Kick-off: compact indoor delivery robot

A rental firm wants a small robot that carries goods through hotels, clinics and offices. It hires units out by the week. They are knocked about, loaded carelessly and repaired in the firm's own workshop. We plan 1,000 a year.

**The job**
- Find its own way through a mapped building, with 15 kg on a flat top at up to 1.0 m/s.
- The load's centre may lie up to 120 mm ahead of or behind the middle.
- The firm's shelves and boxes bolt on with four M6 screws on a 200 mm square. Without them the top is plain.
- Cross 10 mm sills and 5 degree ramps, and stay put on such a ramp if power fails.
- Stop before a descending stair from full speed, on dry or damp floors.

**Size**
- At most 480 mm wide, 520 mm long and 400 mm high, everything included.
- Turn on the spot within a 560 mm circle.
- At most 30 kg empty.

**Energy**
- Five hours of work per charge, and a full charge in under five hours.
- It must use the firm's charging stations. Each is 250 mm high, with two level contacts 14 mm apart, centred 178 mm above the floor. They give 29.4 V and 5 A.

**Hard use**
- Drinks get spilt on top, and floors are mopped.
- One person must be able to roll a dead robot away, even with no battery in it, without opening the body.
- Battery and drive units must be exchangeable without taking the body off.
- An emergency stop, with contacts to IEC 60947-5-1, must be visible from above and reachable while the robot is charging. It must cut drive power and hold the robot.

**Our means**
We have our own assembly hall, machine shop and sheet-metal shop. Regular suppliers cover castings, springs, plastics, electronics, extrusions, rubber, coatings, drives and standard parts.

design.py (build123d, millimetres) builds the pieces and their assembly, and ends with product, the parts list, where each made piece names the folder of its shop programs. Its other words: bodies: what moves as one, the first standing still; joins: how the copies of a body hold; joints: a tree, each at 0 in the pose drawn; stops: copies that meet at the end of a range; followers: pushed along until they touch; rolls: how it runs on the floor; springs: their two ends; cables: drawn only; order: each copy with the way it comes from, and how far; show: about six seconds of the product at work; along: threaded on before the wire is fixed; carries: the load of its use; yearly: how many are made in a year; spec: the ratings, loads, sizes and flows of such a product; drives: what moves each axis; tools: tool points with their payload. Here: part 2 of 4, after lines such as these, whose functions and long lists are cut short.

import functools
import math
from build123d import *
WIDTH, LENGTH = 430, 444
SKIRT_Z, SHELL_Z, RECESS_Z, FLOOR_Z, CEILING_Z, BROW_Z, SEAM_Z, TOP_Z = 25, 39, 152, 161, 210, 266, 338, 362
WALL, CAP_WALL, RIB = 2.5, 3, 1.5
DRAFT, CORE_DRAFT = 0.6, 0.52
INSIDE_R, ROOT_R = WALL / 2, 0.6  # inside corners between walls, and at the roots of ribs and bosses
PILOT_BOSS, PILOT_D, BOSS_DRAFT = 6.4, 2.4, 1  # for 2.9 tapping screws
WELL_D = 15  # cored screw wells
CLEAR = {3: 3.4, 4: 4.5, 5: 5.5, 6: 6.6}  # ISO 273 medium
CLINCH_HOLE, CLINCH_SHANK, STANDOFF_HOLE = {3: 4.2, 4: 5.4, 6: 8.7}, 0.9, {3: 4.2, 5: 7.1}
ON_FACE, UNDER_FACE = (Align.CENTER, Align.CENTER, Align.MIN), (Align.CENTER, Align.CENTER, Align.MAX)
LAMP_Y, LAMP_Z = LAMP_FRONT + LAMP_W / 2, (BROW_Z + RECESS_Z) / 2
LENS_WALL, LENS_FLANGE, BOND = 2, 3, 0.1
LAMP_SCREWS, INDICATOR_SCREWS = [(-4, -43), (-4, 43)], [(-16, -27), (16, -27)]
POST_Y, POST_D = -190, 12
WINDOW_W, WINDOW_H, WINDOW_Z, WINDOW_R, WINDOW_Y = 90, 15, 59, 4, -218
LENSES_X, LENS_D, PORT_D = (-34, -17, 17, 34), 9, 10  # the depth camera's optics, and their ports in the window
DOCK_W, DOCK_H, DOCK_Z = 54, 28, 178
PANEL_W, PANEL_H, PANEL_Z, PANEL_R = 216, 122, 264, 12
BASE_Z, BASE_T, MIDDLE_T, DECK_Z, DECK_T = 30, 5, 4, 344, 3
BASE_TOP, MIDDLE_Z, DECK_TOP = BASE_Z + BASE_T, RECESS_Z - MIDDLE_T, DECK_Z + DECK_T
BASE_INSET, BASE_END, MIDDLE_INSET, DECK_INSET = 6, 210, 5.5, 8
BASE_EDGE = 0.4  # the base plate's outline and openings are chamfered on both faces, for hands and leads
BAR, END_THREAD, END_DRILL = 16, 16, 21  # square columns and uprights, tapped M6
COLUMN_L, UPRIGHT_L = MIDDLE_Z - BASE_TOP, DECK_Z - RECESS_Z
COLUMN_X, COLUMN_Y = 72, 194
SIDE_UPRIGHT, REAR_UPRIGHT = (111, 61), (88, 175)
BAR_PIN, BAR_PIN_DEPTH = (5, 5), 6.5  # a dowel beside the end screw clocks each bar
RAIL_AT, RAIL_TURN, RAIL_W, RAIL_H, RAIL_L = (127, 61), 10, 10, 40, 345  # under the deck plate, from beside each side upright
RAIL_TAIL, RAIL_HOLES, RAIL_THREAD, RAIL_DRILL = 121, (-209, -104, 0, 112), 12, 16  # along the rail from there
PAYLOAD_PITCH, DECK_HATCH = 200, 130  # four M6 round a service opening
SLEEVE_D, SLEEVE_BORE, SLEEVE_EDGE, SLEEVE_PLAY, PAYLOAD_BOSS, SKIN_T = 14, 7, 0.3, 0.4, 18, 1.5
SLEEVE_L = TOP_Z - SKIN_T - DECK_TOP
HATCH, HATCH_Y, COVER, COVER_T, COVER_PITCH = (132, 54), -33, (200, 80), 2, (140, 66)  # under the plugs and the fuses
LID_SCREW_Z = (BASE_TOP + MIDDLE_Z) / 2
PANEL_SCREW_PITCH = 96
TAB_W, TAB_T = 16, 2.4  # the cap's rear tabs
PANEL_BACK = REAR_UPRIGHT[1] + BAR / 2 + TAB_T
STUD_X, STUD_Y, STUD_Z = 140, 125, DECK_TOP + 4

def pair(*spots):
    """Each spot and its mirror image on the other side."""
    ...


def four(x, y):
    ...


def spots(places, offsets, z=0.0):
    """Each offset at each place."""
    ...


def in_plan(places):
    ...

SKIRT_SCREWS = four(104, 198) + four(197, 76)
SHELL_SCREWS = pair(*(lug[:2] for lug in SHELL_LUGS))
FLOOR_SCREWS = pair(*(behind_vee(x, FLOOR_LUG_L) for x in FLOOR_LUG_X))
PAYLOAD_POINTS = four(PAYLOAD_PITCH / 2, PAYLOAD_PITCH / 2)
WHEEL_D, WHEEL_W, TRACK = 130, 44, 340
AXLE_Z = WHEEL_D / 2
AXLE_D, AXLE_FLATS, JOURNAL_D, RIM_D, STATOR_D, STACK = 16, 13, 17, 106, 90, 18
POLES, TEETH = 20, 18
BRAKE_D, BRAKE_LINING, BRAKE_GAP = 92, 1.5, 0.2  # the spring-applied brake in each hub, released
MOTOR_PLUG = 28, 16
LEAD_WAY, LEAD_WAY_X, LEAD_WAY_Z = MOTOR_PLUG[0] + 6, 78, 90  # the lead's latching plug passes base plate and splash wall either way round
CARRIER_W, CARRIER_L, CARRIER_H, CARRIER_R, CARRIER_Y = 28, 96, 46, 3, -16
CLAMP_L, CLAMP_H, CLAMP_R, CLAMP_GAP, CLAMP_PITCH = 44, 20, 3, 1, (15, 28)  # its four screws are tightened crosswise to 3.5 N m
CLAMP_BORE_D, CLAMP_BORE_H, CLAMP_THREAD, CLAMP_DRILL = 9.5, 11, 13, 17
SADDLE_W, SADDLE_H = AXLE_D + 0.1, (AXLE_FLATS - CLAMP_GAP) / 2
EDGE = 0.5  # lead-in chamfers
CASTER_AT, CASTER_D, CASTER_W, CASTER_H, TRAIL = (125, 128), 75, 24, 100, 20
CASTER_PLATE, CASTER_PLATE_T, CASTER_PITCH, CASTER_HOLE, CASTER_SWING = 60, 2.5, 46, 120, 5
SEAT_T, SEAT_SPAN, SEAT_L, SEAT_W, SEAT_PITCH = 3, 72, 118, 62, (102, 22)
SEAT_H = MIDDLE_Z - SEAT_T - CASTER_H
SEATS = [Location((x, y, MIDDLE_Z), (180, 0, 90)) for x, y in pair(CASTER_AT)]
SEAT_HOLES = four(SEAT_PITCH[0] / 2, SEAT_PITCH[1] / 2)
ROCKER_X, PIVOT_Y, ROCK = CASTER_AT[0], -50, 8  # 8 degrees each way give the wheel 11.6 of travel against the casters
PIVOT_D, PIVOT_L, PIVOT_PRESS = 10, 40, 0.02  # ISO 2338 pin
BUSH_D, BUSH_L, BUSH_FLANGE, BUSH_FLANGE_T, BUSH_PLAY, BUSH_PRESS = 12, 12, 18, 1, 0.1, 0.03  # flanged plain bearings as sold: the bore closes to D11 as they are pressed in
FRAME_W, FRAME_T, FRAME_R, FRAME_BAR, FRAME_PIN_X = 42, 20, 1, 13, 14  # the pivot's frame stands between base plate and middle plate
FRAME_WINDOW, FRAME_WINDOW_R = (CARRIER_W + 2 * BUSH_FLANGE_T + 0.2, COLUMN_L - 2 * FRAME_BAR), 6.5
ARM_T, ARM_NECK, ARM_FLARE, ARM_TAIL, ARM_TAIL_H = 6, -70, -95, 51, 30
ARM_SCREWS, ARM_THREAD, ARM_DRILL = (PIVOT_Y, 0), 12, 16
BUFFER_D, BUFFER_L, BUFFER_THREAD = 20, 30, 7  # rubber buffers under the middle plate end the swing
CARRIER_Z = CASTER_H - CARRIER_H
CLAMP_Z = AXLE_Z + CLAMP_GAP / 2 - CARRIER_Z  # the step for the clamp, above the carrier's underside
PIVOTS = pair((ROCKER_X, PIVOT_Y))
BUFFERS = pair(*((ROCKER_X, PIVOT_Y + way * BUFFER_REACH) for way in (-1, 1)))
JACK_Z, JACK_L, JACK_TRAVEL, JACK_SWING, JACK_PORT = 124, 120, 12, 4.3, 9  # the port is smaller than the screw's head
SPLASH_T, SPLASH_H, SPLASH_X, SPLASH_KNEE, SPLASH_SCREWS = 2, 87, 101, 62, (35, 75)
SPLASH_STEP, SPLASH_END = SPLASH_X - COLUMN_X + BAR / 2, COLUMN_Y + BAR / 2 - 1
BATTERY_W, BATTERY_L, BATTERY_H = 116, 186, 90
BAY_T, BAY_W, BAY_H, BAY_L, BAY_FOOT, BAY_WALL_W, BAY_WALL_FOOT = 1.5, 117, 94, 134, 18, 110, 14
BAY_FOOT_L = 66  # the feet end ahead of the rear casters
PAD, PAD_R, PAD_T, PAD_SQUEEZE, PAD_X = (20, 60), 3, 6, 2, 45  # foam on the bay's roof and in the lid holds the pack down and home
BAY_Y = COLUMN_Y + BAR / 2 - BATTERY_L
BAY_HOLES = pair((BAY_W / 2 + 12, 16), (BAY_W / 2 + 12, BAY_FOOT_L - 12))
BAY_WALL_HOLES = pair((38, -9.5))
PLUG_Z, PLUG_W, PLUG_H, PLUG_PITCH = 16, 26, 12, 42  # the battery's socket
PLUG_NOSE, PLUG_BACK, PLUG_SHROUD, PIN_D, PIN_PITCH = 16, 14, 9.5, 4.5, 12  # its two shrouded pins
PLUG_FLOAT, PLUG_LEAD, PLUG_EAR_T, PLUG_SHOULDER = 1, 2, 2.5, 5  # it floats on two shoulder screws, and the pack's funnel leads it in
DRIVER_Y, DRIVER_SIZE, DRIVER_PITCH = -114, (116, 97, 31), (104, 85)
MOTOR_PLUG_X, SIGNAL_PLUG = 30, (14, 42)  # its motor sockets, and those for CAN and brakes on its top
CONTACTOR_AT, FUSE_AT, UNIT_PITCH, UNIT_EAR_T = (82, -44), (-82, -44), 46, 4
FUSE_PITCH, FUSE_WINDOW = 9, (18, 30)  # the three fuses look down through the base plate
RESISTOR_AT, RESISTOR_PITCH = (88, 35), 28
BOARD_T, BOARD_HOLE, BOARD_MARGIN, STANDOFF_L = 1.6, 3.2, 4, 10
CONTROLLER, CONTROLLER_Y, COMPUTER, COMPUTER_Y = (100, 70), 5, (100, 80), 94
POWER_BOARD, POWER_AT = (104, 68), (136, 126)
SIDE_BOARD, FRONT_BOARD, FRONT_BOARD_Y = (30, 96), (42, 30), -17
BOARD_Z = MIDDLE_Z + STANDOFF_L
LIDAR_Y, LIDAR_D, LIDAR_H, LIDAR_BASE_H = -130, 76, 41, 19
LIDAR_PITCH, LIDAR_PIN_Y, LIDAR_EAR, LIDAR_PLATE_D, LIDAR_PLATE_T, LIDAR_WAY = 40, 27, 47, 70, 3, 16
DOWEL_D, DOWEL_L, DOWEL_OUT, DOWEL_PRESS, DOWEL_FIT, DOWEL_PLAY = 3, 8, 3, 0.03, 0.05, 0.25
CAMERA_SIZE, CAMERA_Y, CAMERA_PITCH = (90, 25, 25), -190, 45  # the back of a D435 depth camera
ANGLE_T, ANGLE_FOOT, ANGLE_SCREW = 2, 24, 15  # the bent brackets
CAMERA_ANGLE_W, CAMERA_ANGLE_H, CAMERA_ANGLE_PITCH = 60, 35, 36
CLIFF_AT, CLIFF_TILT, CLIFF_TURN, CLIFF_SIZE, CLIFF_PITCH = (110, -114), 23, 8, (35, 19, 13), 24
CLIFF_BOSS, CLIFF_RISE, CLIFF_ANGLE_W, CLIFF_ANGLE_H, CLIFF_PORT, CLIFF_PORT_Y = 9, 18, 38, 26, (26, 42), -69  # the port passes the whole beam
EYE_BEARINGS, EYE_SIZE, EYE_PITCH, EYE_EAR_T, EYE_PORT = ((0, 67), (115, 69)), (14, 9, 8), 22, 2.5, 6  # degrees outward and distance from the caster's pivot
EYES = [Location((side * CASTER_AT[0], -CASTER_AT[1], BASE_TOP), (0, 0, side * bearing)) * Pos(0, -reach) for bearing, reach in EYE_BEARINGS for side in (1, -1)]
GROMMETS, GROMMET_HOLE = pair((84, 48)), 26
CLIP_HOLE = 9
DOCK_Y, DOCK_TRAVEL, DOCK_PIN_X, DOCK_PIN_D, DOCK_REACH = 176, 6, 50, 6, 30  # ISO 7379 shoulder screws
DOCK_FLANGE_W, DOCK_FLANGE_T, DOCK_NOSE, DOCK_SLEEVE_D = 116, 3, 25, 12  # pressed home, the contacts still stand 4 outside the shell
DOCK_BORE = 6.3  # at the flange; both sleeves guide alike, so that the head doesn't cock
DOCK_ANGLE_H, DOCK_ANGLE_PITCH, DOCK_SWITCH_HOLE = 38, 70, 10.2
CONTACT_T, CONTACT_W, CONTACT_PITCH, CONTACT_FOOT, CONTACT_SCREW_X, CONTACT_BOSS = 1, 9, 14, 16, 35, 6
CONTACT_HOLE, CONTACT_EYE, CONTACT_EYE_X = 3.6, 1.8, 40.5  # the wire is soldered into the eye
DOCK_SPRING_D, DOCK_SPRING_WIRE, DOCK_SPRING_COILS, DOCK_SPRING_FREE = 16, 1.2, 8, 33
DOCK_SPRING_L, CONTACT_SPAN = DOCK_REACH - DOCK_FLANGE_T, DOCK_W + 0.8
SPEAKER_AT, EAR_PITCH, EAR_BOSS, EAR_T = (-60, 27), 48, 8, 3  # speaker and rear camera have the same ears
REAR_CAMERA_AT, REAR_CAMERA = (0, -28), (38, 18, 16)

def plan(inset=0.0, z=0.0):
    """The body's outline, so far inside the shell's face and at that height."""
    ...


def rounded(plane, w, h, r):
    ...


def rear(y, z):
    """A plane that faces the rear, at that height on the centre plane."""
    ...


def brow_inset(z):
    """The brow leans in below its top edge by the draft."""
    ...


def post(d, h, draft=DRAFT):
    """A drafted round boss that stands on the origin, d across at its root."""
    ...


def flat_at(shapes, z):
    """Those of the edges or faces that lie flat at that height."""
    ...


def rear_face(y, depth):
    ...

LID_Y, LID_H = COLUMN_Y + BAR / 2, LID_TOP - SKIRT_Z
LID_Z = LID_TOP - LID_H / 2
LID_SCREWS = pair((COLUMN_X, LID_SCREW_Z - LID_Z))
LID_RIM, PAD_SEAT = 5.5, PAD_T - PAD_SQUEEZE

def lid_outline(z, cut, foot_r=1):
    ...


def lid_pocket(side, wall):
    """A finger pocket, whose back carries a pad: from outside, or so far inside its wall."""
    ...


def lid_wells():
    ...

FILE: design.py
@functools.cache
def make_battery_lid():
    """Flush lid with two screw wells on the rear columns, and two pockets whose pads keep the battery in its socket. Z points to the rear."""
    deep = LENGTH / 2 - LID_Y
    with BuildPart() as hollow:
        loft([lid_outline(0, WALL, 2), lid_outline(deep, WALL + 0.4, 2)], ruled=True)
        add(rear_face(LID_Y, 0.3 + WALL), mode=Mode.INTERSECT)
    with BuildPart() as props:
        with Locations(*(Location((x, y, deep), (180, 0, 0)) for x, y in LID_SCREWS)):
            add(post(WELL_D, deep))
        add([lid_pocket(side, 0) for side in (1, -1)])
        add(rear_face(LID_Y, 1), mode=Mode.INTERSECT)
    with BuildPart() as lid:
        loft([lid_outline(0, 0.4), lid_outline(deep, 0)], ruled=True)
        add(rear_face(LID_Y, 0.3), mode=Mode.INTERSECT)
        add(rear_face(LID_Y, LID_RIM), mode=Mode.SUBTRACT)
        add(hollow.part, mode=Mode.SUBTRACT)
        add(props.part)
        fillet(max(lid.faces(), key=lambda face: len(face.inner_wires())).edges(), INSIDE_R)  # all round the skin's back
        add(lid_wells(), mode=Mode.SUBTRACT)
        with Locations(*LID_SCREWS):
            Cylinder(CLEAR[4] / 2, 4 * WALL, mode=Mode.SUBTRACT)
    return lid.part


# Where the lenses, the window and the rear covers sit
SIDE_LENS = Pos(WIDTH / 2 - brow_inset(LAMP_Z), LAMP_Y, LAMP_Z) * Rot(0, DRAFT, 0) * Plane.YZ.location
SIDE_LENSES = [SIDE_LENS, Pos(brow_inset(LAMP_Z) - WIDTH / 2, LAMP_Y, LAMP_Z) * Rot(0, 180 - DRAFT, 0) * Plane.YZ.location]
FRONT_LENS = Pos(0, brow_inset(BROW_Z) - LENGTH / 2, BROW_Z) * Rot(90 + DRAFT, 0, 0)
PANE = Pos(0, WINDOW_Y + BOND, WINDOW_Z) * Rot(DRAFT - 90, 0, 0)
PANEL, LID = rear(PANEL_BACK, PANEL_Z).location, rear(LID_Y, LID_Z).location


# ---------------------------------------------------------------- frame

def corners(size):
    """A board's four mounting holes."""
    return four(size[0] / 2 - BOARD_MARGIN, size[1] / 2 - BOARD_MARGIN)


BAY, DRIVER = Pos(0, BAY_Y, BASE_TOP), Pos(0, DRIVER_Y, BASE_TOP)
CAMERA_ANGLE = Pos(0, CAMERA_Y, BASE_TOP)
DOCK_ANGLE = Pos(0, DOCK_Y, RECESS_Z) * Rot(0, 0, 180)
LIDAR = Pos(0, LIDAR_Y, RECESS_Z)
COLUMNS, UPRIGHTS = four(COLUMN_X, COLUMN_Y), pair(SIDE_UPRIGHT, REAR_UPRIGHT)
PILLARS = UPRIGHTS + [(0, POST_Y)]
SEAT_SCREWS = in_plan(spots(SEATS, SEAT_HOLES))
COLUMN_PINS, UPRIGHT_PINS = ([(x + BAR_PIN[0], y + BAR_PIN[1]) for x, y in bars] for bars in (COLUMNS, UPRIGHTS))
RAILS = [Location((side * RAIL_AT[0], RAIL_AT[1], DECK_Z), (0, 0, side * RAIL_TURN)) for side in (1, -1)]
RAIL_SCREWS = in_plan(spots(RAILS, [(0, y) for y in RAIL_HOLES]))
POWER = Location((*POWER_AT, BOARD_Z), (0, 0, 90))
RESISTOR = Location((*RESISTOR_AT, BASE_TOP), (0, 0, 90))
BAY_SCREWS = spots([BAY], BAY_HOLES + BAY_WALL_HOLES, BAY_T)
COVER_HOLES = four(COVER_PITCH[0] / 2, COVER_PITCH[1] / 2)
HATCH_SCREWS = in_plan(spots([Pos(0, HATCH_Y)], COVER_HOLES))
UNIT_SCREWS = spots([DRIVER], four(DRIVER_PITCH[0] / 2, DRIVER_PITCH[1] / 2), UNIT_EAR_T) + spots([Pos(*at, BASE_TOP) for at in (CONTACTOR_AT, FUSE_AT)], [(0, -UNIT_PITCH / 2), (0, UNIT_PITCH / 2)], UNIT_EAR_T)
CAMERA_ANGLE_SCREWS = spots([CAMERA_ANGLE], pair((CAMERA_ANGLE_PITCH / 2, ANGLE_SCREW)), ANGLE_T)
DOCK_ANGLE_SCREWS = spots([DOCK_ANGLE], pair((DOCK_ANGLE_PITCH / 2, ANGLE_SCREW)), ANGLE_T)
RESISTOR_SCREWS = spots([RESISTOR], pair((RESISTOR_PITCH / 2, 0)), 2.5)
EYE_SCREWS = spots(EYES, pair((EYE_PITCH / 2, 0)), EYE_EAR_T)
FRAME_PINS = [(x + dx, y) for x, y in PIVOTS for dx in (FRAME_PIN_X, -FRAME_PIN_X)]
LIDAR_EARS = spots([LIDAR], pair((LIDAR_EAR, 0)), LIDAR_PLATE_T)
LIDAR_HOLES, LIDAR_PINS = four(LIDAR_PITCH / 2, LIDAR_PITCH / 2), [(0, -LIDAR_PIN_Y), (0, LIDAR_PIN_Y)]
STANDOFFS = spots([POWER], corners(POWER_BOARD), -STANDOFF_L) + spots([Pos(0, CONTROLLER_Y, MIDDLE_Z)], corners(CONTROLLER)) + spots([Pos(0, COMPUTER_Y, MIDDLE_Z)], corners(COMPUTER))
MIDDLE_NUTS = SHELL_SCREWS + FLOOR_SCREWS + in_plan(LIDAR_EARS + DOCK_ANGLE_SCREWS)
BASE_THREADS = {4: SKIRT_SCREWS + HATCH_SCREWS + in_plan(BAY_SCREWS + UNIT_SCREWS + CAMERA_ANGLE_SCREWS), 3: in_plan(RESISTOR_SCREWS + EYE_SCREWS)}
BASE_MOUTHS = {**BASE_THREADS, DOWEL_D + DOWEL_FIT: FRAME_PINS, EYE_PORT: in_plan(EYES)}  # countersunk on the underside, by diameter


def bent(plane, t, *middle):
    """The section of a sheet bent along that middle line, with an inside radius of one thickness."""
    with BuildSketch(plane) as section:
        with BuildLine():
            FilletPolyline(*middle, radius=1.5 * t)
        trace(line_width=t)
    return section.sketch


def base_outline():
    with BuildSketch() as outline:
        add(plan(BASE_INSET))
        Rectangle(WIDTH, 2 * BASE_END, mode=Mode.INTERSECT)
        with Locations(*pair(CASTER_AT)):
            Circle(CASTER_HOLE / 2, mode=Mode.SUBTRACT)
        with Locations(*pair((CASTER_AT[0], CASTER_SWING / 2 - CASTER_AT[1]))):  # the front casters swing back as they drop
            SlotCenterToCenter(CASTER_SWING, CASTER_HOLE, rotation=90, mode=Mode.SUBTRACT)
        with Locations(*pair((TRACK / 2, 0))):
            RectangleRounded(WHEEL_W + 7, WHEEL_D + 4, 6, mode=Mode.SUBTRACT)
        with Locations(*pair(((TRACK - WHEEL_W - 7) / 2 + 10, -WHEEL_D / 2 - 8))):  # their openings run into the wheels'
            Rectangle(20, 30, mode=Mode.SUBTRACT)
        with Locations(*pair((ROCKER_X + 5, 0))):  # clamp and hub servo come out through here
            RectangleRounded(CARRIER_W + 20, CLAMP_L + 6, 5, mode=Mode.SUBTRACT)
        with Locations(*pair(((LEAD_WAY_X + ROCKER_X) / 2, 0))):  # and its lead and plug with it
            SlotOverall(ROCKER_X - LEAD_WAY_X, LEAD_WAY, mode=Mode.SUBTRACT)
        with Locations(*COLUMNS, *PIVOTS):
            Circle(CLEAR[6] / 2, mode=Mode.SUBTRACT)
        with Locations(*in_plan(EYES)):
            Circle(EYE_PORT / 2, mode=Mode.SUBTRACT)
        with Locations(FUSE_AT):
            RectangleRounded(*FUSE_WINDOW, 3, mode=Mode.SUBTRACT)
        with Locations((0, HATCH_Y)):
            RectangleRounded(*HATCH, 12, mode=Mode.SUBTRACT)
    return outline.sketch


def rims(face):
    """A plate's outline and its openings, without the small holes."""
    return [face.outer_wire(), *(wire for wire in face.inner_wires() if wire.bounding_box().size.X > 2 * CLEAR[6])]


@functools.cache
def make_base_plate():
    """The datum of the chassis, with openings for wheels, casters and a hand."""
    with BuildPart() as plate:
        extrude(base_outline(), amount=BASE_T)
        chamfer([edge for face in plate.faces().filter_by(Plane.XY) for wire in rims(face) for edge in wire.edges()], BASE_EDGE)
        with BuildSketch():
            for d, places in {**BASE_THREADS, DOWEL_D + DOWEL_FIT: FRAME_PINS, DOWEL_D + DOWEL_PLAY: COLUMN_PINS}.items():
                with Locations(*places):
                    Circle(d / 2)
        extrude(amount=BASE_T, mode=Mode.SUBTRACT)
        for d, places in BASE_MOUTHS.items():
            with Locations(*places):
                Cone(d / 2 + BASE_EDGE, 0, d / 2 + BASE_EDGE, align=ON_FACE, mode=Mode.SUBTRACT)
    return plate.part


def cover_outline():
    with BuildSketch() as outline:
        RectangleRounded(*COVER, 8)
        with Locations(*COVER_HOLES):
            Circle(CLEAR[4] / 2, mode=Mode.SUBTRACT)
        with GridLocations(10, 0, 13, 1):
            SlotOverall(HATCH[1] - 14, 4, rotation=90, mode=Mode.SUBTRACT)
    return outline.sketch


def make_hatch_cover():
    """Closes the base plate's hatch, and lets the cooling air in."""
    with BuildPart() as cover:
        extrude(cover_outline(), amount=COVER_T)
    return cover.part


MIDDLE_PINS = COLUMN_PINS + UPRIGHT_PINS + in_plan(spots([LIDAR], LIDAR_PINS))


def middle_outline():
    clear = [(CLEAR[6], COLUMNS + PILLARS + PIVOTS + BUFFERS), (CLEAR[5], SEAT_SCREWS), (GROMMET_HOLE, GROMMETS),
             (8, in_plan(spots([LIDAR], LIDAR_HOLES))), (LIDAR_WAY + 4, [(0, LIDAR_Y)]),
             (CLINCH_HOLE[4], MIDDLE_NUTS), (STANDOFF_HOLE[3], in_plan(STANDOFFS))]
    with BuildSketch() as outline:
        add(plan(MIDDLE_INSET))
        for d, places in clear:
            with Locations(*places):
                Circle(d / 2, mode=Mode.SUBTRACT)
        with Locations((0, COMPUTER_Y)):  # air rises to the vents
            with GridLocations(11, 0, 7, 1):
                SlotOverall(50, 5, rotation=90, mode=Mode.SUBTRACT)
    return outline.sketch


@functools.cache
def make_middle_plate():
    """Stands on the pivot frames and the rear casters, and carries the lidar, the boards, the uprights and the whole body."""
    with BuildPart() as plate:
        extrude(middle_outline(), amount=MIDDLE_T)
        with Locations(*MIDDLE_PINS):
            Hole((DOWEL_D + DOWEL_PLAY) / 2)
    return plate.part


def deck_outline():
    with BuildSketch() as outline:
        add(plan(DECK_INSET))
        with Locations(*pair((REAR_UPRIGHT[0], PANEL_BACK - TAB_T - 1))):  # the cap's tabs pass here
            RectangleRounded(TAB_W + 6, 40, 2, align=(Align.CENTER, Align.MIN), mode=Mode.SUBTRACT)
        RectangleRounded(DECK_HATCH, DECK_HATCH, 15, mode=Mode.SUBTRACT)
        for d, places in ((CLEAR[6], PILLARS), (CLEAR[5], RAIL_SCREWS), (CLINCH_HOLE[6], PAYLOAD_POINTS), (CLIP_HOLE, four(STUD_X, STUD_Y))):
            with Locations(*places):
                Circle(d / 2, mode=Mode.SUBTRACT)
    return outline.sketch


@functools.cache
def make_deck_plate():
    """Takes the payload from the cap's ribs into the rails and uprights."""
    with BuildPart() as plate:
        extrude(deck_outline(), amount=DECK_T)
    return plate.part


def make_payload_sleeve():
    with BuildPart() as tube:
        add(sleeve(SLEEVE_D, SLEEVE_BORE, SLEEVE_L))
        chamfer(tube.edges().filter_by(GeomType.CIRCLE).group_by(SortBy.RADIUS)[-1], SLEEVE_EDGE)
    return tube.part


def drilled(d, drill, thread, depth):
    """A blind tapped hole below the origin: the thread, then the tap drill and its point."""
    with BuildPart() as hole:
        with BuildSketch(Plane.XZ):
            Polygon((0, 0), (0, -depth - 0.3 * drill), (drill / 2, -depth), (drill / 2, -thread), (d / 2, -thread), (d / 2, 0), align=None)
        revolve(axis=Axis.Z)
    return hole.part


def make_deck_rail():
    """Flat bar on edge that carries a front corner of the deck back to the uprights. The origin is on its top, beside the side upright."""
    with BuildPart() as rail:
        with Locations((0, RAIL_TAIL, 0)):
            Box(RAIL_W, RAIL_L, RAIL_H, align=(Align.CENTER, Align.MAX, Align.MAX))
        with Locations(*((0, y, 0) for y in RAIL_HOLES)):
            add(drilled(5, 4.2, RAIL_THREAD, RAIL_DRILL), mode=Mode.SUBTRACT)
    return rail.part


def square_bar(length, cross_holes, side_holes, pinned):
    """Square bar, tapped M6 at both ends, with M4 threads through it along Y and along X, and a dowel's seat in the pinned ends."""
    seat = DOWEL_D - DOWEL_PRESS
    with BuildPart() as bar:
        Box(BAR, BAR, length, align=ON_FACE)
        with Locations(Rot(180, 0, 0), Pos(0, 0, length)):
            add(drilled(6, 5, END_THREAD, END_DRILL), mode=Mode.SUBTRACT)
        with Locations(*(Location((0, 0, z), (90, 0, 0)) for z in cross_holes), *(Location((0, 0, z), (0, 90, 0)) for z in side_holes)):
            Cylinder(2, BAR, mode=Mode.SUBTRACT)
        with Locations(*(Location((*BAR_PIN, z), (0 if z else 180, 0, 0)) for z in pinned)):
            add(drilled(seat, seat - 0.2, BAR_PIN_DEPTH - 0.5, BAR_PIN_DEPTH), mode=Mode.SUBTRACT)
    return bar.part


COLUMN = COLUMN_L, [LID_SCREW_Z - BASE_TOP], SPLASH_SCREWS, (0, COLUMN_L)
UPRIGHT = UPRIGHT_L, [PANEL_Z + side * PANEL_SCREW_PITCH / 2 - RECESS_Z for side in (-1, 1)], (), (0,)


def make_column():
    return square_bar(*COLUMN)


def make_upright():
    return square_bar(*UPRIGHT)


def lead_slot():
    """The motor lead's way through a splash wall, open below."""
    with BuildSketch() as slot:
        SlotOverall(2 * (LEAD_WAY_Z - BASE_TOP), LEAD_WAY, rotation=90)
    return slot.sketch


SPLASH_HOLES = pair(*((COLUMN_Y, z) for z in SPLASH_SCREWS))


def make_splash_wall():
    """Stands on the base plate, inboard of a side's three wheels. X runs along the robot, Y up and Z inward, from its middle's outer face."""
    near, far, crank = SPLASH_T / 2, SPLASH_STEP + SPLASH_T / 2, SPLASH_KNEE + SPLASH_STEP
    with BuildPart() as wall:
        extrude(bent(Plane.XZ, SPLASH_T, (-SPLASH_END, far), (-crank, far), (-SPLASH_KNEE, near), (SPLASH_KNEE, near), (crank, far), (SPLASH_END, far)), amount=SPLASH_H, dir=(0, 1, 0))
        extrude(lead_slot(), amount=SPLASH_T, mode=Mode.SUBTRACT)
        with Locations(*SPLASH_HOLES):
            Hole(CLEAR[4] / 2)
    return wall.part


def make_slot_post():
    """The slim upright in the slot, which carries the front of the deck."""
    with BuildPart() as rod:
        Cylinder(POST_D / 2, UPRIGHT_L, align=ON_FACE)
        chamfer(rod.edges().filter_by(GeomType.CIRCLE), EDGE)
        with Locations(Rot(180, 0, 0), Pos(0, 0, UPRIGHT_L)):
            add(drilled(6, 5, END_THREAD, END_DRILL), mode=Mode.SUBTRACT)
    return rod.part


CASTER_HOLES = four(CASTER_PITCH / 2, CASTER_PITCH / 2)
JACK_HOLES = {1: CLINCH_HOLE[6], -1: CLEAR[6]}  # in a seat's front and rear leg


def make_caster_seat():
    """A hat section with tapped feet, holes for the caster's four clinch studs, and the jack screw's way through its legs. It hangs feet up."""
    leg, foot, top = (SEAT_SPAN + SEAT_T) / 2, SEAT_T / 2, SEAT_H + SEAT_T / 2
    with BuildPart() as seat:
        extrude(bent(Plane.XZ, SEAT_T, (-SEAT_L / 2, foot), (-leg, foot), (-leg, top), (leg, top), (leg, foot), (SEAT_L / 2, foot)), amount=SEAT_W / 2, both=True)
        fillet(seat.edges().filter_by(Axis.Z).filter_by(lambda e: abs(e.center().X) > SEAT_L / 2 - 1), 3)
        with Locations(*SEAT_HOLES, *CASTER_HOLES):
            Hole(2.5)
        for side, d in JACK_HOLES.items():
            with Locations(Location((side * leg, 0, MIDDLE_Z - JACK_Z), (0, 90, 0))):
                Hole(d / 2, SEAT_T)
    return seat.part


def bay_wall_holes():
    """In the front wall, by x and height: the socket's window and its nuts."""
    with BuildSketch() as holes:
        with Locations((0, PLUG_Z)):
            RectangleRounded(PLUG_W + 2 * PLUG_FLOAT + 1, PLUG_H + 2 * PLUG_FLOAT + 1, 1.5)
            with Locations(*pair((PLUG_PITCH / 2, 0))):
                Circle(CLINCH_HOLE[3] / 2)
    return holes.sketch


def make_battery_bay():
    """A tunnel that the pack slides into from the rear, with a screwed-down front wall for its socket. The origin is on that wall's inside."""
    side, foot, top, end = (BAY_W + BAY_T) / 2, BAY_T / 2, BAY_H + BAY_T / 2, BAY_W / 2 + BAY_T + BAY_FOOT
    with BuildPart() as bay:
        extrude(bent(Plane.XZ.offset(-3 * BAY_T), BAY_T, (-end, foot), (-side, foot), (-side, top), (side, top), (side, foot), (end, foot)), amount=BAY_L - 3 * BAY_T, dir=(0, 1, 0))
        extrude(bent(Plane.YZ, BAY_T, (-BAY_T - BAY_WALL_FOOT, foot), (-BAY_T / 2, foot), (-BAY_T / 2, top), (10, top)), amount=BAY_WALL_W / 2, both=True)
        with Locations((0, BAY_FOOT_L, 0)):
            Box(2 * end, BAY_L, 3 * BAY_T, align=(Align.CENTER, Align.MIN, Align.MIN), mode=Mode.SUBTRACT)
        extrude(Plane.XZ * bay_wall_holes(), amount=2 * BAY_T, both=True, mode=Mode.SUBTRACT)
        with Locations(*BAY_HOLES, *BAY_WALL_HOLES):
            Hole(CLEAR[4] / 2)
    return bay.part


def make_battery_pad():
    """Self-adhesive foam, uncompressed."""
    with BuildPart() as pad:
        extrude(rounded(Plane.XY, *PAD, PAD_R), amount=PAD_T)
    return pad.part


def angle_wall(lean):
    """The middle of a bracket's wall, which leans toward -Y: Y runs up it, and reads the height if it stands upright."""
    return Location((0, ANGLE_T / 2, ANGLE_T / 2), (90 + lean, 0, 0)) * Pos(0, -ANGLE_T / 2)


def angle(width, height, pitch, screw, holes, lean=0):
    """A bent bracket: its foot runs toward +Y from the face of its wall. screw: the size of the foot's two; holes: (x, height, diameter) in the wall."""
    wall = angle_wall(lean)
    tip = (wall * Pos(0, height)).position
    with BuildPart() as bracket:
        extrude(bent(Plane.YZ, ANGLE_T, (ANGLE_FOOT, ANGLE_T / 2), (ANGLE_T / 2, ANGLE_T / 2), (tip.Y, tip.Z)), amount=width / 2, both=True)
        tips = bracket.edges().filter_by(GeomType.LINE).filter_by(lambda e: abs(e.length - ANGLE_T) < 1e-3)
        fillet(tips.group_by(Axis.Y)[-1] + tips.group_by(Axis.Z)[-1], 3)
        with Locations(*pair((pitch / 2, ANGLE_SCREW))):
            Hole(CLEAR[screw] / 2, 2 * ANGLE_T)
        for x, z, d in holes:
            with Locations(wall * Pos(x, z)):
                Hole(d / 2, ANGLE_T)
    return bracket.part


CLIFF_BRACKET = CLIFF_ANGLE_W, CLIFF_ANGLE_H, CLIFF_PITCH, 3, [(side * CLIFF_PITCH / 2, CLIFF_RISE, CLEAR[3]) for side in (1, -1)], CLIFF_TILT
CAMERA_BRACKET = CAMERA_ANGLE_W, CAMERA_ANGLE_H, CAMERA_ANGLE_PITCH, 4, [(side * CAMERA_PITCH / 2, WINDOW_Z - BASE_TOP, CLEAR[3]) for side in (1, -1)]

DOCK_BRACKET = DOCK_FLANGE_W + 6, DOCK_ANGLE_H, DOCK_ANGLE_PITCH, 4, [(x, DOCK_Z - RECESS_Z, d) for x, d in ((DOCK_PIN_X, STANDOFF_HOLE[5]), (-DOCK_PIN_X, STANDOFF_HOLE[5]), (0, DOCK_SWITCH_HOLE))]


def make_camera_bracket():
    return angle(*CAMERA_BRACKET)


def make_cliff_bracket():
    return angle(*CLIFF_BRACKET)


def make_dock_bracket():
    return angle(*DOCK_BRACKET)


def lidar_plate_outline():
    with BuildSketch() as outline:
        Circle(LIDAR_PLATE_D / 2)
        SlotCenterToCenter(2 * LIDAR_EAR, 16)
        for d, places in ((CLEAR[4], pair((LIDAR_EAR, 0))), (CLEAR[3], LIDAR_HOLES), (LIDAR_WAY, [(0, 0)])):
            with Locations(*places):
                Circle(d / 2, mode=Mode.SUBTRACT)
    return outline.sketch


def make_lidar_bracket():
    """Two dowels through it line the lidar up with the middle plate."""
    with BuildPart() as plate:
        extrude(lidar_plate_outline(), amount=LIDAR_PLATE_T)
        with Locations(*LIDAR_PINS):
            Hole((DOWEL_D - DOWEL_PRESS) / 2)
    return plate.part


# ---------------------------------------------------------------- rockers

CLAMP_HOLES = four(CLAMP_PITCH[0] / 2, CLAMP_PITCH[1] / 2)
CARRIER_PIVOT, CARRIER_TAPS = (PIVOT_Y - CARRIER_Y, AXLE_Z - CARRIER_Z), [(0, y - CARRIER_Y) for y in ARM_SCREWS]


def cross_bore(d, length):
    """A bore along X through the origin, with a lead-in at each mouth."""
    r, end = d / 2, length / 2
    with BuildPart() as bore:
        with BuildSketch():
            Polygon((-end, 0), (end, 0), (end, r + EDGE), (end - EDGE, r), (EDGE - end, r), (-end, r + EDGE), align=None)
        revolve(axis=Axis.X)
    return bore.part


def make_wheel_carrier():
    """Swings on the pivot pin; the axle's upper flat lies in its saddle, and the arm on its top. The origin is in the middle of its underside."""
    with BuildPart() as carrier:
        with BuildSketch():
            RectangleRounded(CARRIER_W, CARRIER_L, CARRIER_R)
        extrude(amount=CARRIER_H)
        chamfer(carrier.faces().sort_by(Axis.Z)[-1].edges(), EDGE)
        with Locations((0, -CARRIER_Y)):
            Box(CARRIER_W, CLAMP_L + 1, CLAMP_Z, align=ON_FACE, mode=Mode.SUBTRACT)
            Box(CARRIER_W, SADDLE_W, CLAMP_Z + SADDLE_H, align=ON_FACE, mode=Mode.SUBTRACT)
            with Locations(*(Location((x, y, CLAMP_Z), (180, 0, 0)) for x, y in CLAMP_HOLES)):
                add(drilled(5, 4.2, CLAMP_THREAD, CLAMP_DRILL), mode=Mode.SUBTRACT)
        with Locations(*((x, y, CARRIER_H) for x, y in CARRIER_TAPS)):
            add(drilled(6, 5, ARM_THREAD, ARM_DRILL), mode=Mode.SUBTRACT)
        with Locations((0, *CARRIER_PIVOT)):
            add(cross_bore(BUSH_D, CARRIER_W), mode=Mode.SUBTRACT)
    return carrier.part


def make_axle_clamp():
    """Presses on the axle's lower flat; a gap to the carrier stays open. The origin is on its underside."""
    with BuildPart() as clamp:
        with BuildSketch():
            RectangleRounded(CARRIER_W, CLAMP_L, CLAMP_R)
        extrude(amount=CLAMP_H)
        chamfer(clamp.faces().sort_by(Axis.Z)[0].edges(), EDGE)
        with Locations((0, 0, CLAMP_H)):
            Box(CARRIER_W, SADDLE_W, SADDLE_H, align=UNDER_FACE, mode=Mode.SUBTRACT)
        with Locations(*(Location((x, y, 0), (180, 0, 0)) for x, y in CLAMP_HOLES)):
            CounterBoreHole(CLEAR[5] / 2, CLAMP_BORE_D / 2, CLAMP_BORE_H)
    return clamp.part


def turned(*profile):
    """A round piece from its half section, as (radius, z) points."""
    with BuildPart() as piece:
        with BuildSketch(Plane.XZ):
            Polygon(*profile, align=None)
        revolve(axis=Axis.Z)
    return piece.part


def sleeve(d, bore, length):
    with BuildPart() as tube:
        with BuildSketch():
            Circle(d / 2)
            Circle(bore / 2, mode=Mode.SUBTRACT)
        extrude(amount=length)
    return tube.part


ARM_TAPS = [(x, y - CASTER_AT[1]) for x, y in CASTER_HOLES]


def arm_outline(end):
    """The arm in plan, from the caster's pad back to that end."""
    nose, pad, neck = -CASTER_AT[1] - CASTER_PLATE / 2 - 2, CASTER_PLATE / 2 + 2, CARRIER_W / 2
    with BuildSketch() as outline:
        Polygon((pad, nose), (pad, ARM_FLARE), (neck, ARM_NECK), (neck, end), (-neck, end), (-neck, ARM_NECK), (-pad, ARM_FLARE), (-pad, nose), align=None)
        fillet(outline.vertices().filter_by(lambda v: v.Y < end), 8)
        with Locations(*((0, y) for y in ARM_SCREWS)):
            Circle(CLEAR[6] / 2, mode=Mode.SUBTRACT)
    return outline.sketch


def make_rocker_arm():
    """Reaches from the carrier's top to the front caster; its tail is bent up for the jack screw. The origin is on its underside, over the axle."""
    knee, tail = ARM_TAIL - 3 * ARM_T, ARM_TAIL - ARM_T / 2
    with BuildPart() as arm:
        extrude(arm_outline(knee), amount=ARM_T)
        extrude(bent(Plane.YZ, ARM_T, (knee, ARM_T / 2), (tail, ARM_T / 2), (tail, ARM_TAIL_H)), amount=CARRIER_W / 2, both=True)
        with Locations(*ARM_TAPS):
            Hole(2.5)
    return arm.part


FRAME_PIVOT = AXLE_Z - BASE_TOP - COLUMN_L / 2


def make_pivot_frame():
    """The rocker swings in its window, on a pin through both cheeks. Y is up; the origin is in the middle of its rear face."""
    seat, foot = DOWEL_D - DOWEL_PRESS, -COLUMN_L / 2
    with BuildPart() as frame:
        with BuildSketch():
            RectangleRounded(FRAME_W, COLUMN_L, FRAME_R)
            RectangleRounded(*FRAME_WINDOW, FRAME_WINDOW_R, mode=Mode.SUBTRACT)
        extrude(amount=FRAME_T)
        with Locations((0, FRAME_PIVOT, FRAME_T / 2)):
            add(cross_bore(PIVOT_D - PIVOT_PRESS, FRAME_W), mode=Mode.SUBTRACT)
        with Locations(Location((0, 0, FRAME_T / 2), (90, 0, 0))):
            Hole(3)
        with Locations(*(Location((x, y, FRAME_T / 2), (90, 0, 0)) for x, y in pair((FRAME_PIN_X, foot)))):
            add(drilled(seat, seat - 0.2, BAR_PIN_DEPTH - 0.5, BAR_PIN_DEPTH), mode=Mode.SUBTRACT)
    return frame.part


# ---------------------------------------------------------------- charging head

CONTACT_HOLES = four(CONTACT_SCREW_X, CONTACT_PITCH / 2)


def holder_room():
    """The two hollows of the nose; the web between them works the docking switch."""
    with BuildPart() as room:
        for z, wall, web in ((-DOCK_FLANGE_T, WALL, 2), (DOCK_NOSE - WALL, WALL + 0.5, WALL)):
            with BuildSketch(Plane.XY.offset(z)):
                with Locations((web / 2, 0)):
                    RectangleRounded((DOCK_W - web) / 2 - wall, DOCK_H - 2 * wall, 1.5, align=(Align.MIN, Align.CENTER))
        loft(ruled=True)
        fillet(flat_at(room.edges(), DOCK_NOSE - WALL), INSIDE_R)
        mirror(about=Plane.YZ)
    return room.part


def make_contact_holder():
    """Slides on two shoulder screws; its nose carries the contacts through the shell. Z points to the rear, from the flange's face."""
    with BuildPart() as holder:
        extrude(rounded(Plane.XY, DOCK_FLANGE_W, DOCK_H, 4), amount=-DOCK_FLANGE_T)
        loft([rounded(Plane.XY.offset(z), DOCK_W - 2 * cut, DOCK_H - 2 * cut, WALL + INSIDE_R - cut) for z, cut in ((0, 0), (DOCK_NOSE, 0.4))], ruled=True)
        fillet(flat_at(holder.edges(), DOCK_NOSE), WALL)
        for places, d, long in ((pair((DOCK_PIN_X, 0)), DOCK_SLEEVE_D, DOCK_SPRING_L - DOCK_TRAVEL), (CONTACT_HOLES, PILOT_BOSS, CONTACT_BOSS)):
            with Locations(*(Location((x, y, -DOCK_FLANGE_T), (180, 0, 0)) for x, y in places)):
                add(post(d, long, BOSS_DRAFT))
        fillet([wire.edge() for wire in flat_at(holder.faces(), -DOCK_FLANGE_T)[0].inner_wires()], ROOT_R)
        add(holder_room(), mode=Mode.SUBTRACT)
        with Locations(*((x, y, -DOCK_FLANGE_T - CONTACT_BOSS) for x, y in CONTACT_HOLES)):
            add(post(PILOT_D + 0.1, CONTACT_BOSS + DOCK_FLANGE_T, BOSS_DRAFT), mode=Mode.SUBTRACT)
        with BuildSketch(Plane.XY.offset(-DOCK_FLANGE_T)) as bores:
            with Locations(*pair((DOCK_PIN_X, 0))):
                Circle(DOCK_BORE / 2)
        extrude(bores.sketch, amount=DOCK_FLANGE_T, mode=Mode.SUBTRACT)
        extrude(bores.sketch, amount=-DOCK_REACH, taper=-DRAFT, mode=Mode.SUBTRACT)
    return holder.part


def make_charging_contact():
    """A strip over the holder's nose, screwed down by its feet."""
    leg, foot, top, end = (CONTACT_SPAN + CONTACT_T) / 2, CONTACT_T / 2, DOCK_NOSE + CONTACT_T / 2, DOCK_W / 2 + CONTACT_FOOT
    with BuildPart() as contact:
        extrude(bent(Plane.XZ, CONTACT_T, (-end, foot), (-leg, foot), (-leg, top), (leg, top), (leg, foot), (end, foot)), amount=CONTACT_W / 2, both=True)
        with Locations(*pair((CONTACT_SCREW_X, 0))):
            Hole(CONTACT_HOLE / 2)
        with Locations(*pair((CONTACT_EYE_X, 0))):
            Hole(CONTACT_EYE / 2)
    return contact.part


def make_dock_spring():
    return sleeve(DOCK_SPRING_D, DOCK_SPRING_D - 2 * DOCK_SPRING_WIRE, DOCK_SPRING_L)


# ---------------------------------------------------------------- circuit boards

SIDE_BOARD_HOLES = [(0, y) for _, y in LAMP_SCREWS]
FRONT_BOARD_HOLES = [(x, y - FRONT_BOARD_Y) for x, y in INDICATOR_SCREWS]
BOARD_R = 2
SIDE_PLUG, FRONT_PLUG = (-9.5, 0), (0, -9.5)
POWER_PLUGS = {"battery": (-35, 27), "coil": (-20, 27), "brakes": (-8, 27), "controller": (10, 27), "computer": (31, 27), "dock": (-37, -27), "panel": (-16.5, -26)}  # no two are alike
CONTROLLER_PLUGS = {"power": (44, 14), "left cliff": (44, -4), "left lamp": (44, -17), "left floor": (25, 30), "driver": (-44, 15), "right cliff": (-44, -4), "right lamp": (-44, -17),
                    "right floor": (-28, 30), "computer": (11, 30), "dock": (0, 30), "stop": (-12, 30), "indicator": (17, -30)}


def bare_board(size, holes):
    with BuildPart() as board:
        with BuildSketch():
            RectangleRounded(*size, BOARD_R)
            with Locations(*holes):
                Circle(BOARD_HOLE / 2, mode=Mode.SUBTRACT)
        extrude(amount=BOARD_T)
    return board.part


def make_power_board():
    return bare_board(POWER_BOARD, corners(POWER_BOARD))


def make_controller_board():
    return bare_board(CONTROLLER, corners(CONTROLLER))


def make_side_led_board():
    return bare_board(SIDE_BOARD, SIDE_BOARD_HOLES)


def make_front_led_board():
    return bare_board(FRONT_BOARD, FRONT_BOARD_HOLES)


# ---------------------------------------------------------------- bought units

# Hub servo: Z runs along the axle, outward from the wheel's middle
AXLE_SHOULDER = ROCKER_X + CARRIER_W / 2 - TRACK / 2
AXLE_END = AXLE_SHOULDER - CARRIER_W - 2
HUB_BEARINGS = (-WHEEL_W / 2 + 1, WHEEL_W / 2 - 13)  # two 6003, 17 x 35 x 10
MAGNET_T, AIR_GAP = 3, 0.5
ROTOR_BORE = STATOR_D + 2 * (AIR_GAP + MAGNET_T)


def make_hub_axle():
    """Fixed axle with two flats; the lead leaves through its bore."""
    inner, outer = HUB_BEARINGS[0] + 10, HUB_BEARINGS[1]
    with BuildPart() as axle:
        add(turned((0, outer + 10), (0, -2), (4.5, -2), (4.5, AXLE_END), (AXLE_D / 2 - 1, AXLE_END), (AXLE_D / 2, AXLE_END + 1), (AXLE_D / 2, AXLE_SHOULDER), (JOURNAL_D / 2, AXLE_SHOULDER),
                   (JOURNAL_D / 2, inner), (10.5, inner), (10.5, outer), (JOURNAL_D / 2, outer), (JOURNAL_D / 2, outer + 10)))
        with Locations(*((0, side * (AXLE_FLATS / 2 + 2), AXLE_SHOULDER) for side in (1, -1))):
            Box(AXLE_D, 4, AXLE_SHOULDER - AXLE_END, align=UNDER_FACE, mode=Mode.SUBTRACT)
        with Locations(Location((0, 0, -6.5), (0, 90, 0))):
            Cylinder(3.5, JOURNAL_D, align=ON_FACE, mode=Mode.SUBTRACT)
    return axle.part


def stator_teeth():
    with BuildPart() as stack:
        with BuildSketch():
            Circle(STATOR_D / 2)
            Circle(STATOR_D / 2 - 2, mode=Mode.SUBTRACT)
            with PolarLocations(STATOR_D / 2, TEETH, 180 / TEETH):
                Rectangle(6, 2, mode=Mode.SUBTRACT)
            with PolarLocations(STATOR_D / 2 - 8.5, TEETH):
                Rectangle(15, 5)
            Circle(STATOR_D / 2 - 15)
        extrude(amount=STACK / 2, both=True)
    return stack.part


def make_hub_stator():
    with BuildPart() as stator:
        add(stator_teeth())
        Hole(STATOR_D / 2 - 21)
        with Locations((0, 0, -2)):
            add(sleeve(STATOR_D - 42, 21, 8))
    return stator.part


def make_hub_winding():
    """A coil on each tooth, and the ring that links them."""
    with BuildPart() as coil:
        with BuildSketch(Plane.YZ.offset(STATOR_D / 2 - 14)):
            RectangleRounded(10, STACK + 6, 3)
            Rectangle(5, STACK, mode=Mode.SUBTRACT)
        extrude(amount=11)
    with BuildPart() as winding:
        with PolarLocations(0, TEETH):
            add(coil.part)
        with Locations((0, 0, -STACK / 2 - 2.5)):
            add(sleeve(STATOR_D - 25, STATOR_D - 31, 2))
    return winding.part


def make_hub_encoder():
    """The board with three Hall sensors and the 1024-line read head, on the stator's yoke."""
    with BuildPart() as encoder:
        with Locations((0, 0, STACK / 2)):
            add(sleeve(STATOR_D - 31, 46, BOARD_T))
            with Locations((0, 0, BOARD_T)):
                with PolarLocations(26, 4):
                    Box(4, 6, 2, align=ON_FACE)
    return encoder.part


def make_hub_brake():
    """Spring-applied brake on the stator's yoke: the magnet with its coil and springs, and the pressure plate that it holds off the lining."""
    face, yoke = 4 - WHEEL_W / 2 + BRAKE_LINING + BRAKE_GAP, -STACK / 2
    return turned((21.5, face), (BRAKE_D / 2, face), (BRAKE_D / 2, face + 2.5), (29, face + 2.5), (29, yoke), (STATOR_D / 2 - 21, yoke), (STATOR_D / 2 - 21, -2), (21.5, -2))


def make_hub_brake_lining():
    """On the inside of the end shield."""
    with BuildPart() as lining:
        with Locations((0, 0, 4 - WHEEL_W / 2)):
            add(sleeve(BRAKE_D, BRAKE_D - 30, BRAKE_LINING))
    return lining.part


def make_hub_magnets():
    with BuildPart() as ring:
        with BuildSketch():
            Circle(ROTOR_BORE / 2)
            Circle(ROTOR_BORE / 2 - MAGNET_T, mode=Mode.SUBTRACT)
            with PolarLocations(ROTOR_BORE / 2 - MAGNET_T, POLES):
                Rectangle(2 * MAGNET_T - 1, 1.5, mode=Mode.SUBTRACT)
        extrude(amount=STACK / 2, both=True)
    return ring.part


def make_hub_rotor():
    """The outer shell, with the outer bearing's seat and the encoder's ring."""
    half, seat = WHEEL_W / 2, HUB_BEARINGS[1]
    return turned((0, half), (0, half - 2), (15, half - 2), (15, seat + 10), (17.5, seat + 10), (17.5, seat), (21, seat), (21, half - 4), (24, half - 4), (24, seat + 4.5), (28, seat + 4.5), (28, half - 4),
                  (ROTOR_BORE / 2, half - 4), (ROTOR_BORE / 2, 4 - half), (RIM_D / 2, 4 - half), (RIM_D / 2, half - 1), (22, half - 1), (21, half))


def make_hub_cover():
    """The inner end shield, with the inner bearing's seat."""
    half, seat = WHEEL_W / 2, HUB_BEARINGS[0]
    return turned((10, -half), (21, -half), (22, 1 - half), (RIM_D / 2, 1 - half), (RIM_D / 2, 4 - half), (21, 4 - half), (21, seat + 10), (17.5, seat + 10), (17.5, seat), (15, seat), (15, seat - 0.3), (10, seat - 0.3))


def make_hub_tyre():
    with BuildPart() as tyre:
        with BuildSketch(Plane.XZ) as section:
            with Locations((RIM_D / 2, 0)):
                Rectangle((WHEEL_D - RIM_D) / 2, WHEEL_W, align=(Align.MIN, Align.CENTER))
            fillet(section.vertices().group_by(Axis.X)[-1], 4)
            with Locations((WHEEL_D / 2, -7), (WHEEL_D / 2, 7)):
                Rectangle(3, 2, mode=Mode.SUBTRACT)
        revolve(axis=Axis.Z)
    return tyre.part


def make_hub_inner_ring():
    return sleeve(22.8, JOURNAL_D, 10)


def make_hub_outer_ring():
    return sleeve(35, 23, 10)


# Caster: the origin is on the swivel axis, on top of the plate
CASTER_DROP = CASTER_H - CASTER_D / 2


def make_caster_plate():
    with BuildPart() as plate:
        with BuildSketch():
            RectangleRounded(CASTER_PLATE, CASTER_PLATE, 6)
            with GridLocations(CASTER_PITCH, CASTER_PITCH, 2, 2):
                Circle(CLEAR[5] / 2, mode=Mode.SUBTRACT)
        extrude(amount=-CASTER_PLATE_T)
        Cylinder(22, 6, align=UNDER_FACE)  # upper race
        Cylinder(5, 14.1, align=UNDER_FACE)  # king pin
        with Locations((0, 0, -14.1)):
            Cylinder(9, 2, align=UNDER_FACE)
    return plate.part


def make_caster_fork():
    with BuildPart() as fork:
        with Locations((0, 0, -14)):
            add(sleeve(46, 10.1, 7.95))
        with BuildSketch(Plane.YZ.offset(CASTER_W / 2 + 1)) as cheek:
            Polygon((-18, -13), (TRAIL - 6, -CASTER_DROP - 7), (TRAIL + 8, -CASTER_DROP - 7), (TRAIL + 8, -CASTER_DROP + 10), (18, -13), align=None)
            fillet(cheek.vertices().group_by(Axis.Y)[0], 7)
        mirror(extrude(amount=2.5), Plane.YZ)
        with Locations(Location((0, TRAIL, -CASTER_DROP), (0, 90, 0))):  # axle, riveted over at both ends
            Cylinder(3, CASTER_W + 7)
            with Locations((0, 0, CASTER_W / 2 + 4.5), (0, 0, -CASTER_W / 2 - 4.5)):
                Cylinder(5, 2)
    return fork.part


def make_caster_wheel():
    with BuildPart() as wheel:
        Cylinder(CASTER_D / 2, CASTER_W)
        fillet(wheel.edges().filter_by(GeomType.CIRCLE), 6)
        with Locations((0, 0, CASTER_W / 2 - 3), (0, 0, -CASTER_W / 2)):
            add(sleeve(CASTER_D - 20, 14, 3), mode=Mode.SUBTRACT)
        Cylinder(6, CASTER_W + 1.8)
        Hole(3.05)
    return wheel.part


def make_pivot_bush():
    """Self-lubricating flanged bearing; the origin is under its flange."""
    bore, r, end = (PIVOT_D + BUSH_PLAY) / 2, (BUSH_D + BUSH_PRESS) / 2, BUSH_FLANGE_T - BUSH_L
    return turned((bore, end), (r - EDGE, end), (r, end + EDGE), (r, 0), (BUSH_FLANGE / 2, 0), (BUSH_FLANGE / 2, BUSH_FLANGE_T), (bore, BUSH_FLANGE_T))


def make_rubber_buffer():
    """Hangs from the origin, by an M6 thread in its bonded steel plate."""
    with BuildPart() as buffer:
        Cylinder(BUFFER_D / 2, BUFFER_L, align=UNDER_FACE)
        Hole(3, BUFFER_THREAD)
    return buffer.part


def make_lidar_base():
    with BuildPart() as base:
        Cylinder(LIDAR_D / 2, LIDAR_BASE_H, align=ON_FACE)
        chamfer(base.edges().filter_by(GeomType.CIRCLE), 1)
        Cylinder(8, LIDAR_BASE_H + 8, align=ON_FACE)  # spindle
        Box(11, 6, 5, align=UNDER_FACE)  # socket
        with Locations(*LIDAR_HOLES):
            Cylinder(1.5, 7, align=ON_FACE, mode=Mode.SUBTRACT)
        with Locations(*LIDAR_PINS):
            Cylinder((DOWEL_D + DOWEL_PLAY) / 2, 4, align=ON_FACE, mode=Mode.SUBTRACT)
    return base.part


def make_lidar_head():
    """The turning head, with its laser and its receiver."""
    high = LIDAR_H - LIDAR_BASE_H - 0.5
    with BuildPart() as head:
        Cylinder(LIDAR_D / 2 - 2, high, align=ON_FACE)
        fillet(head.edges().sort_by(Axis.Z)[-1], 4)
        Cylinder(8.05, 7.55, align=ON_FACE, mode=Mode.SUBTRACT)
        with BuildSketch(Plane.XZ.offset(LIDAR_D / 2 - 12)):
            with Locations((-13, high / 2)):
                Circle(3)
            with Locations((11, high / 2)):
                Circle(5.5)
        extrude(amount=12, mode=Mode.SUBTRACT)
    return head.part


def make_depth_camera():
    """Looks along Z; the origin is on its back."""
    w, h, deep = CAMERA_SIZE
    with BuildPart() as camera:
        with BuildSketch():
            SlotOverall(w, h)
        extrude(amount=deep)
        with BuildSketch(Plane.XY.offset(deep)):
            with Locations(*((x, 0) for x in LENSES_X)):
                Circle(LENS_D / 2)
        extrude(amount=-1.5, mode=Mode.SUBTRACT)
        with Locations(*pair((CAMERA_PITCH / 2, 0))):
            Cylinder(1.5, 4.5, align=ON_FACE, mode=Mode.SUBTRACT)  # screws may go in 3 mm
        with Locations((-36, 0)):
            Box(5, 10, 3, align=UNDER_FACE)  # USB-C socket
    return camera.part


def eared_box(size, pitch, d, t):
    """A case that stands between two screw ears, which lie along X."""
    with BuildPart() as unit:
        with BuildSketch():
            SlotCenterToCenter(pitch, 2 * d + 1)
            with GridLocations(pitch, 0, 2, 1):
                Circle(d / 2, mode=Mode.SUBTRACT)
        extrude(amount=t)
        Box(*size, align=ON_FACE)
    return unit.part


def make_cliff_sensor():
    """Looks along Z; the origin is on its back."""
    w, h, deep = CLIFF_SIZE
    with BuildPart() as sensor:
        extrude(rounded(Plane.XY, w, h, 4), amount=deep)
        with Locations(*((x, 0, deep) for x in (-6, 6))):  # laser and receiver
            Cylinder(4.5, 2, mode=Mode.SUBTRACT)
        with Locations(*pair((CLIFF_PITCH / 2, 0))):
            Cylinder(1.5, 5.5, align=ON_FACE, mode=Mode.SUBTRACT)
        with Locations((0, h / 2, deep / 2)):
            Box(8, 6, 4)  # socket
    return sensor.part


def make_floor_sensor():
    """Stands on the base plate and looks down through it; its lead leaves at the top."""
    with BuildPart() as sensor:
        add(eared_box(EYE_SIZE, EYE_PITCH, CLEAR[3], EYE_EAR_T))
        Hole(EYE_PORT / 2 - 0.5, 0.5)
    return sensor.part


def make_rear_camera():
    """Looks along Z through the switch panel, for the dock's marker, for feet and for a step down; its ears lie on two bosses."""
    w, h, deep = REAR_CAMERA
    with BuildPart() as camera:
        with Locations(Location((0, 0, -EAR_BOSS), (180, 0, 0))):
            add(eared_box((10, 5, deep - WALL - EAR_BOSS + 3), EAR_PITCH, BOARD_HOLE, EAR_T))  # with its USB socket
        extrude(rounded(Plane.XY.offset(WALL), w, h, 3), amount=-deep)
        with Locations(*((x, 0, WALL) for x in (-9, 9))):  # illuminator and lens
            Cylinder(5, 2, mode=Mode.SUBTRACT)
    return camera.part


def make_contactor():
    with BuildPart() as relay:
        add(eared_box((32, 28, 30), UNIT_PITCH, CLEAR[4], UNIT_EAR_T))
        with GridLocations(18, 14, 2, 2):
            Box(0.8, 6.3, 39, align=ON_FACE)  # two load and two coil tabs
    return relay.part


def make_fuse_holder():
    """Three mini blade fuses on one feed: they are pulled from below, and the tabs stand on top."""
    with BuildPart() as holder:
        add(eared_box((34, 26, 16), UNIT_PITCH, CLEAR[4], UNIT_EAR_T))
        with GridLocations(FUSE_PITCH, 0, 3, 1):
            Box(4, 11, BASE_T - 0.5, align=UNDER_FACE)
        with Locations((0, -7), *((k * FUSE_PITCH, 7) for k in (-1, 0, 1))):
            Box(0.8, 6.3, 25, align=ON_FACE)
    return holder.part


def make_precharge_resistor():
    with BuildPart() as resistor:
        add(eared_box((19, 11, 10), RESISTOR_PITCH, CLEAR[3], 2.5))
        with GridLocations(12, 0, 2, 1):
            Box(0.8, 2.8, 16, align=ON_FACE)
    return resistor.part


def make_servo_driver():
    """Two-axis servo driver in a finned case; its power plugs face +Y."""
    w, deep, h = DRIVER_SIZE
    with BuildPart() as driver:
        extrude(rounded(Plane.XY, w, deep, 4), amount=h)
        with Locations(*((x, y, UNIT_EAR_T) for x, y in four(DRIVER_PITCH[0] / 2, DRIVER_PITCH[1] / 2))):
            Box(12, 12, h, align=ON_FACE, mode=Mode.SUBTRACT)
            Hole(CLEAR[4] / 2)
        with Locations((0, 0, h)):
            with GridLocations(10, 0, 9, 1):
                Box(5, deep - 30, 4, align=UNDER_FACE, mode=Mode.SUBTRACT)
        for x, wide, high in ((-MOTOR_PLUG_X, *MOTOR_PLUG), (0, 22, 13), (MOTOR_PLUG_X, *MOTOR_PLUG)):  # right motor, supply, left motor
            with Locations((x, deep / 2, PLUG_Z)):
                Box(wide, 16, high)
        with Locations(*((x, y, h) for x, y in pair(SIGNAL_PLUG))):  # brake supply, which it loops through to both motor sockets, and CAN
            Box(12, 6, 6, align=ON_FACE)
    return driver.part


SOCKET_PINS = pair((PIN_PITCH / 2, 0))


def make_battery():
    """The pack with a recess for the bay's socket and a folding pull ring. The origin is at the foot of its front."""
    with BuildPart() as pack:
        Box(BATTERY_W, BATTERY_L, BATTERY_H, align=(Align.CENTER, Align.MIN, Align.MIN))
        chamfer(pack.edges(), 3)
        with Locations((0, 0, PLUG_Z)):
            Box(PLUG_PITCH + 10, 8, PLUG_H + 2 * PLUG_LEAD + 2, mode=Mode.SUBTRACT)
        for y, grow in ((4, 2 * PLUG_LEAD + 1), (4 + PLUG_LEAD, 1), (PLUG_NOSE + 1, 1)):  # the funnel centres the socket before the plug meets it
            with BuildSketch(rear(y, PLUG_Z)):
                Rectangle(PLUG_W + grow, PLUG_H + grow)
        loft(ruled=True, mode=Mode.SUBTRACT)
        with BuildSketch(rear(PLUG_NOSE + 1, PLUG_Z)):  # the plug, with a contact sleeve for each pole
            Rectangle(PLUG_W - 4, PLUG_H - 4)
            with Locations(*SOCKET_PINS):
                Circle(PIN_D / 2, mode=Mode.SUBTRACT)
        extrude(amount=-PLUG_SHROUD)
        chamfer(pack.faces(Select.LAST).filter_by(Plane.XZ).sort_by(Axis.Y)[0].outer_wire().edges(), 1)
        with BuildSketch(rear(BATTERY_L, BATTERY_H / 2)):
            RectangleRounded(64, 36, 10)
            RectangleRounded(54, 26, 5, mode=Mode.SUBTRACT)
        extrude(amount=5)
    return pack.part


def make_battery_socket():
    """Blind-mate socket; Z points away from the pack, from the wall's face."""
    with BuildPart() as socket:
        add(eared_box((PLUG_W, PLUG_H, PLUG_BACK), PLUG_PITCH, PLUG_SHOULDER + 2 * PLUG_FLOAT, PLUG_EAR_T))
        Box(PLUG_W, PLUG_H, PLUG_NOSE + BAY_T, align=UNDER_FACE)
        chamfer(socket.faces().sort_by(Axis.Z)[0].edges(), 1)
        with Locations((0, 0, -PLUG_NOSE - BAY_T)):
            Box(PLUG_W - 3, PLUG_H - 3, PLUG_SHROUD, align=ON_FACE, mode=Mode.SUBTRACT)
        with Locations(*SOCKET_PINS):
            Hole(PIN_D / 2)
    return socket.part


def make_socket_pin():
    """One pole of that socket, from its solder cup to the tip, which stays inside the shroud."""
    with BuildPart() as pin:
        Cylinder(PIN_D / 2, PLUG_BACK + BAY_T + PLUG_NOSE - 1, align=UNDER_FACE)
        chamfer(pin.faces().sort_by(Axis.Z)[0].edges(), 1)
    return pin.part


def make_computer():
    """Single-board computer with heat sink and fan; its ports face +X and -X."""
    with BuildPart() as computer:
        add(bare_board(COMPUTER, corners(COMPUTER)))
        with Locations((0, 0, BOARD_T)):
            Box(56, 56, 20, align=ON_FACE)
            with Locations(*pair((COMPUTER[0] / 2 - 8, -20), (COMPUTER[0] / 2 - 8, 0), (COMPUTER[0] / 2 - 8, 20))):
                Box(17, 14, 14, align=ON_FACE)
            with Locations(*pair((20, COMPUTER[1] / 2 - 5))):
                Box(7, 5, 6, align=ON_FACE)  # sockets for speaker and rear camera
        with Locations((0, 0, 6)):
            with GridLocations(6, 0, 9, 1):
                Box(3.5, 56, 8, align=ON_FACE, mode=Mode.SUBTRACT)
        with Locations((0, 0, 16)):
            add(sleeve(48, 20, 8), mode=Mode.SUBTRACT)
    return computer.part


def make_antenna():
    with BuildPart() as antenna:
        Box(20, 80, 1, align=ON_FACE)
    return antenna.part


# Panel units stand on the panel's face with Z outward
def make_stop_button():
    return turned((0, -16), (11, -16), (11, 0), (15, 0), (15, 10), (9, 11), (9, 17), (20, 19), (20, 25), (16, 29), (0, 31))


def make_stop_contacts():
    """The nut and the block with two normally closed contacts."""
    with BuildPart() as block:
        Cylinder(15, 14, align=UNDER_FACE)
        with Locations((0, 0, -14)):
            Box(30, 40, 24, align=UNDER_FACE)
        Cylinder(11, 14, align=UNDER_FACE, mode=Mode.SUBTRACT)
    return block.part


def make_power_switch():
    return turned((0, -34), (7, -34), (7, -22), (9.5, -22), (9.5, 0), (11, 0), (11, 1), (9.5, 2), (8, 2), (8, 1.5), (0, 1.5))


def make_release_button():
    return turned((0, -34), (7, -34), (7, -22), (9.5, -22), (9.5, 0), (11, 0), (11, 1), (9.5, 2), (7, 2), (7, 4), (0, 4))
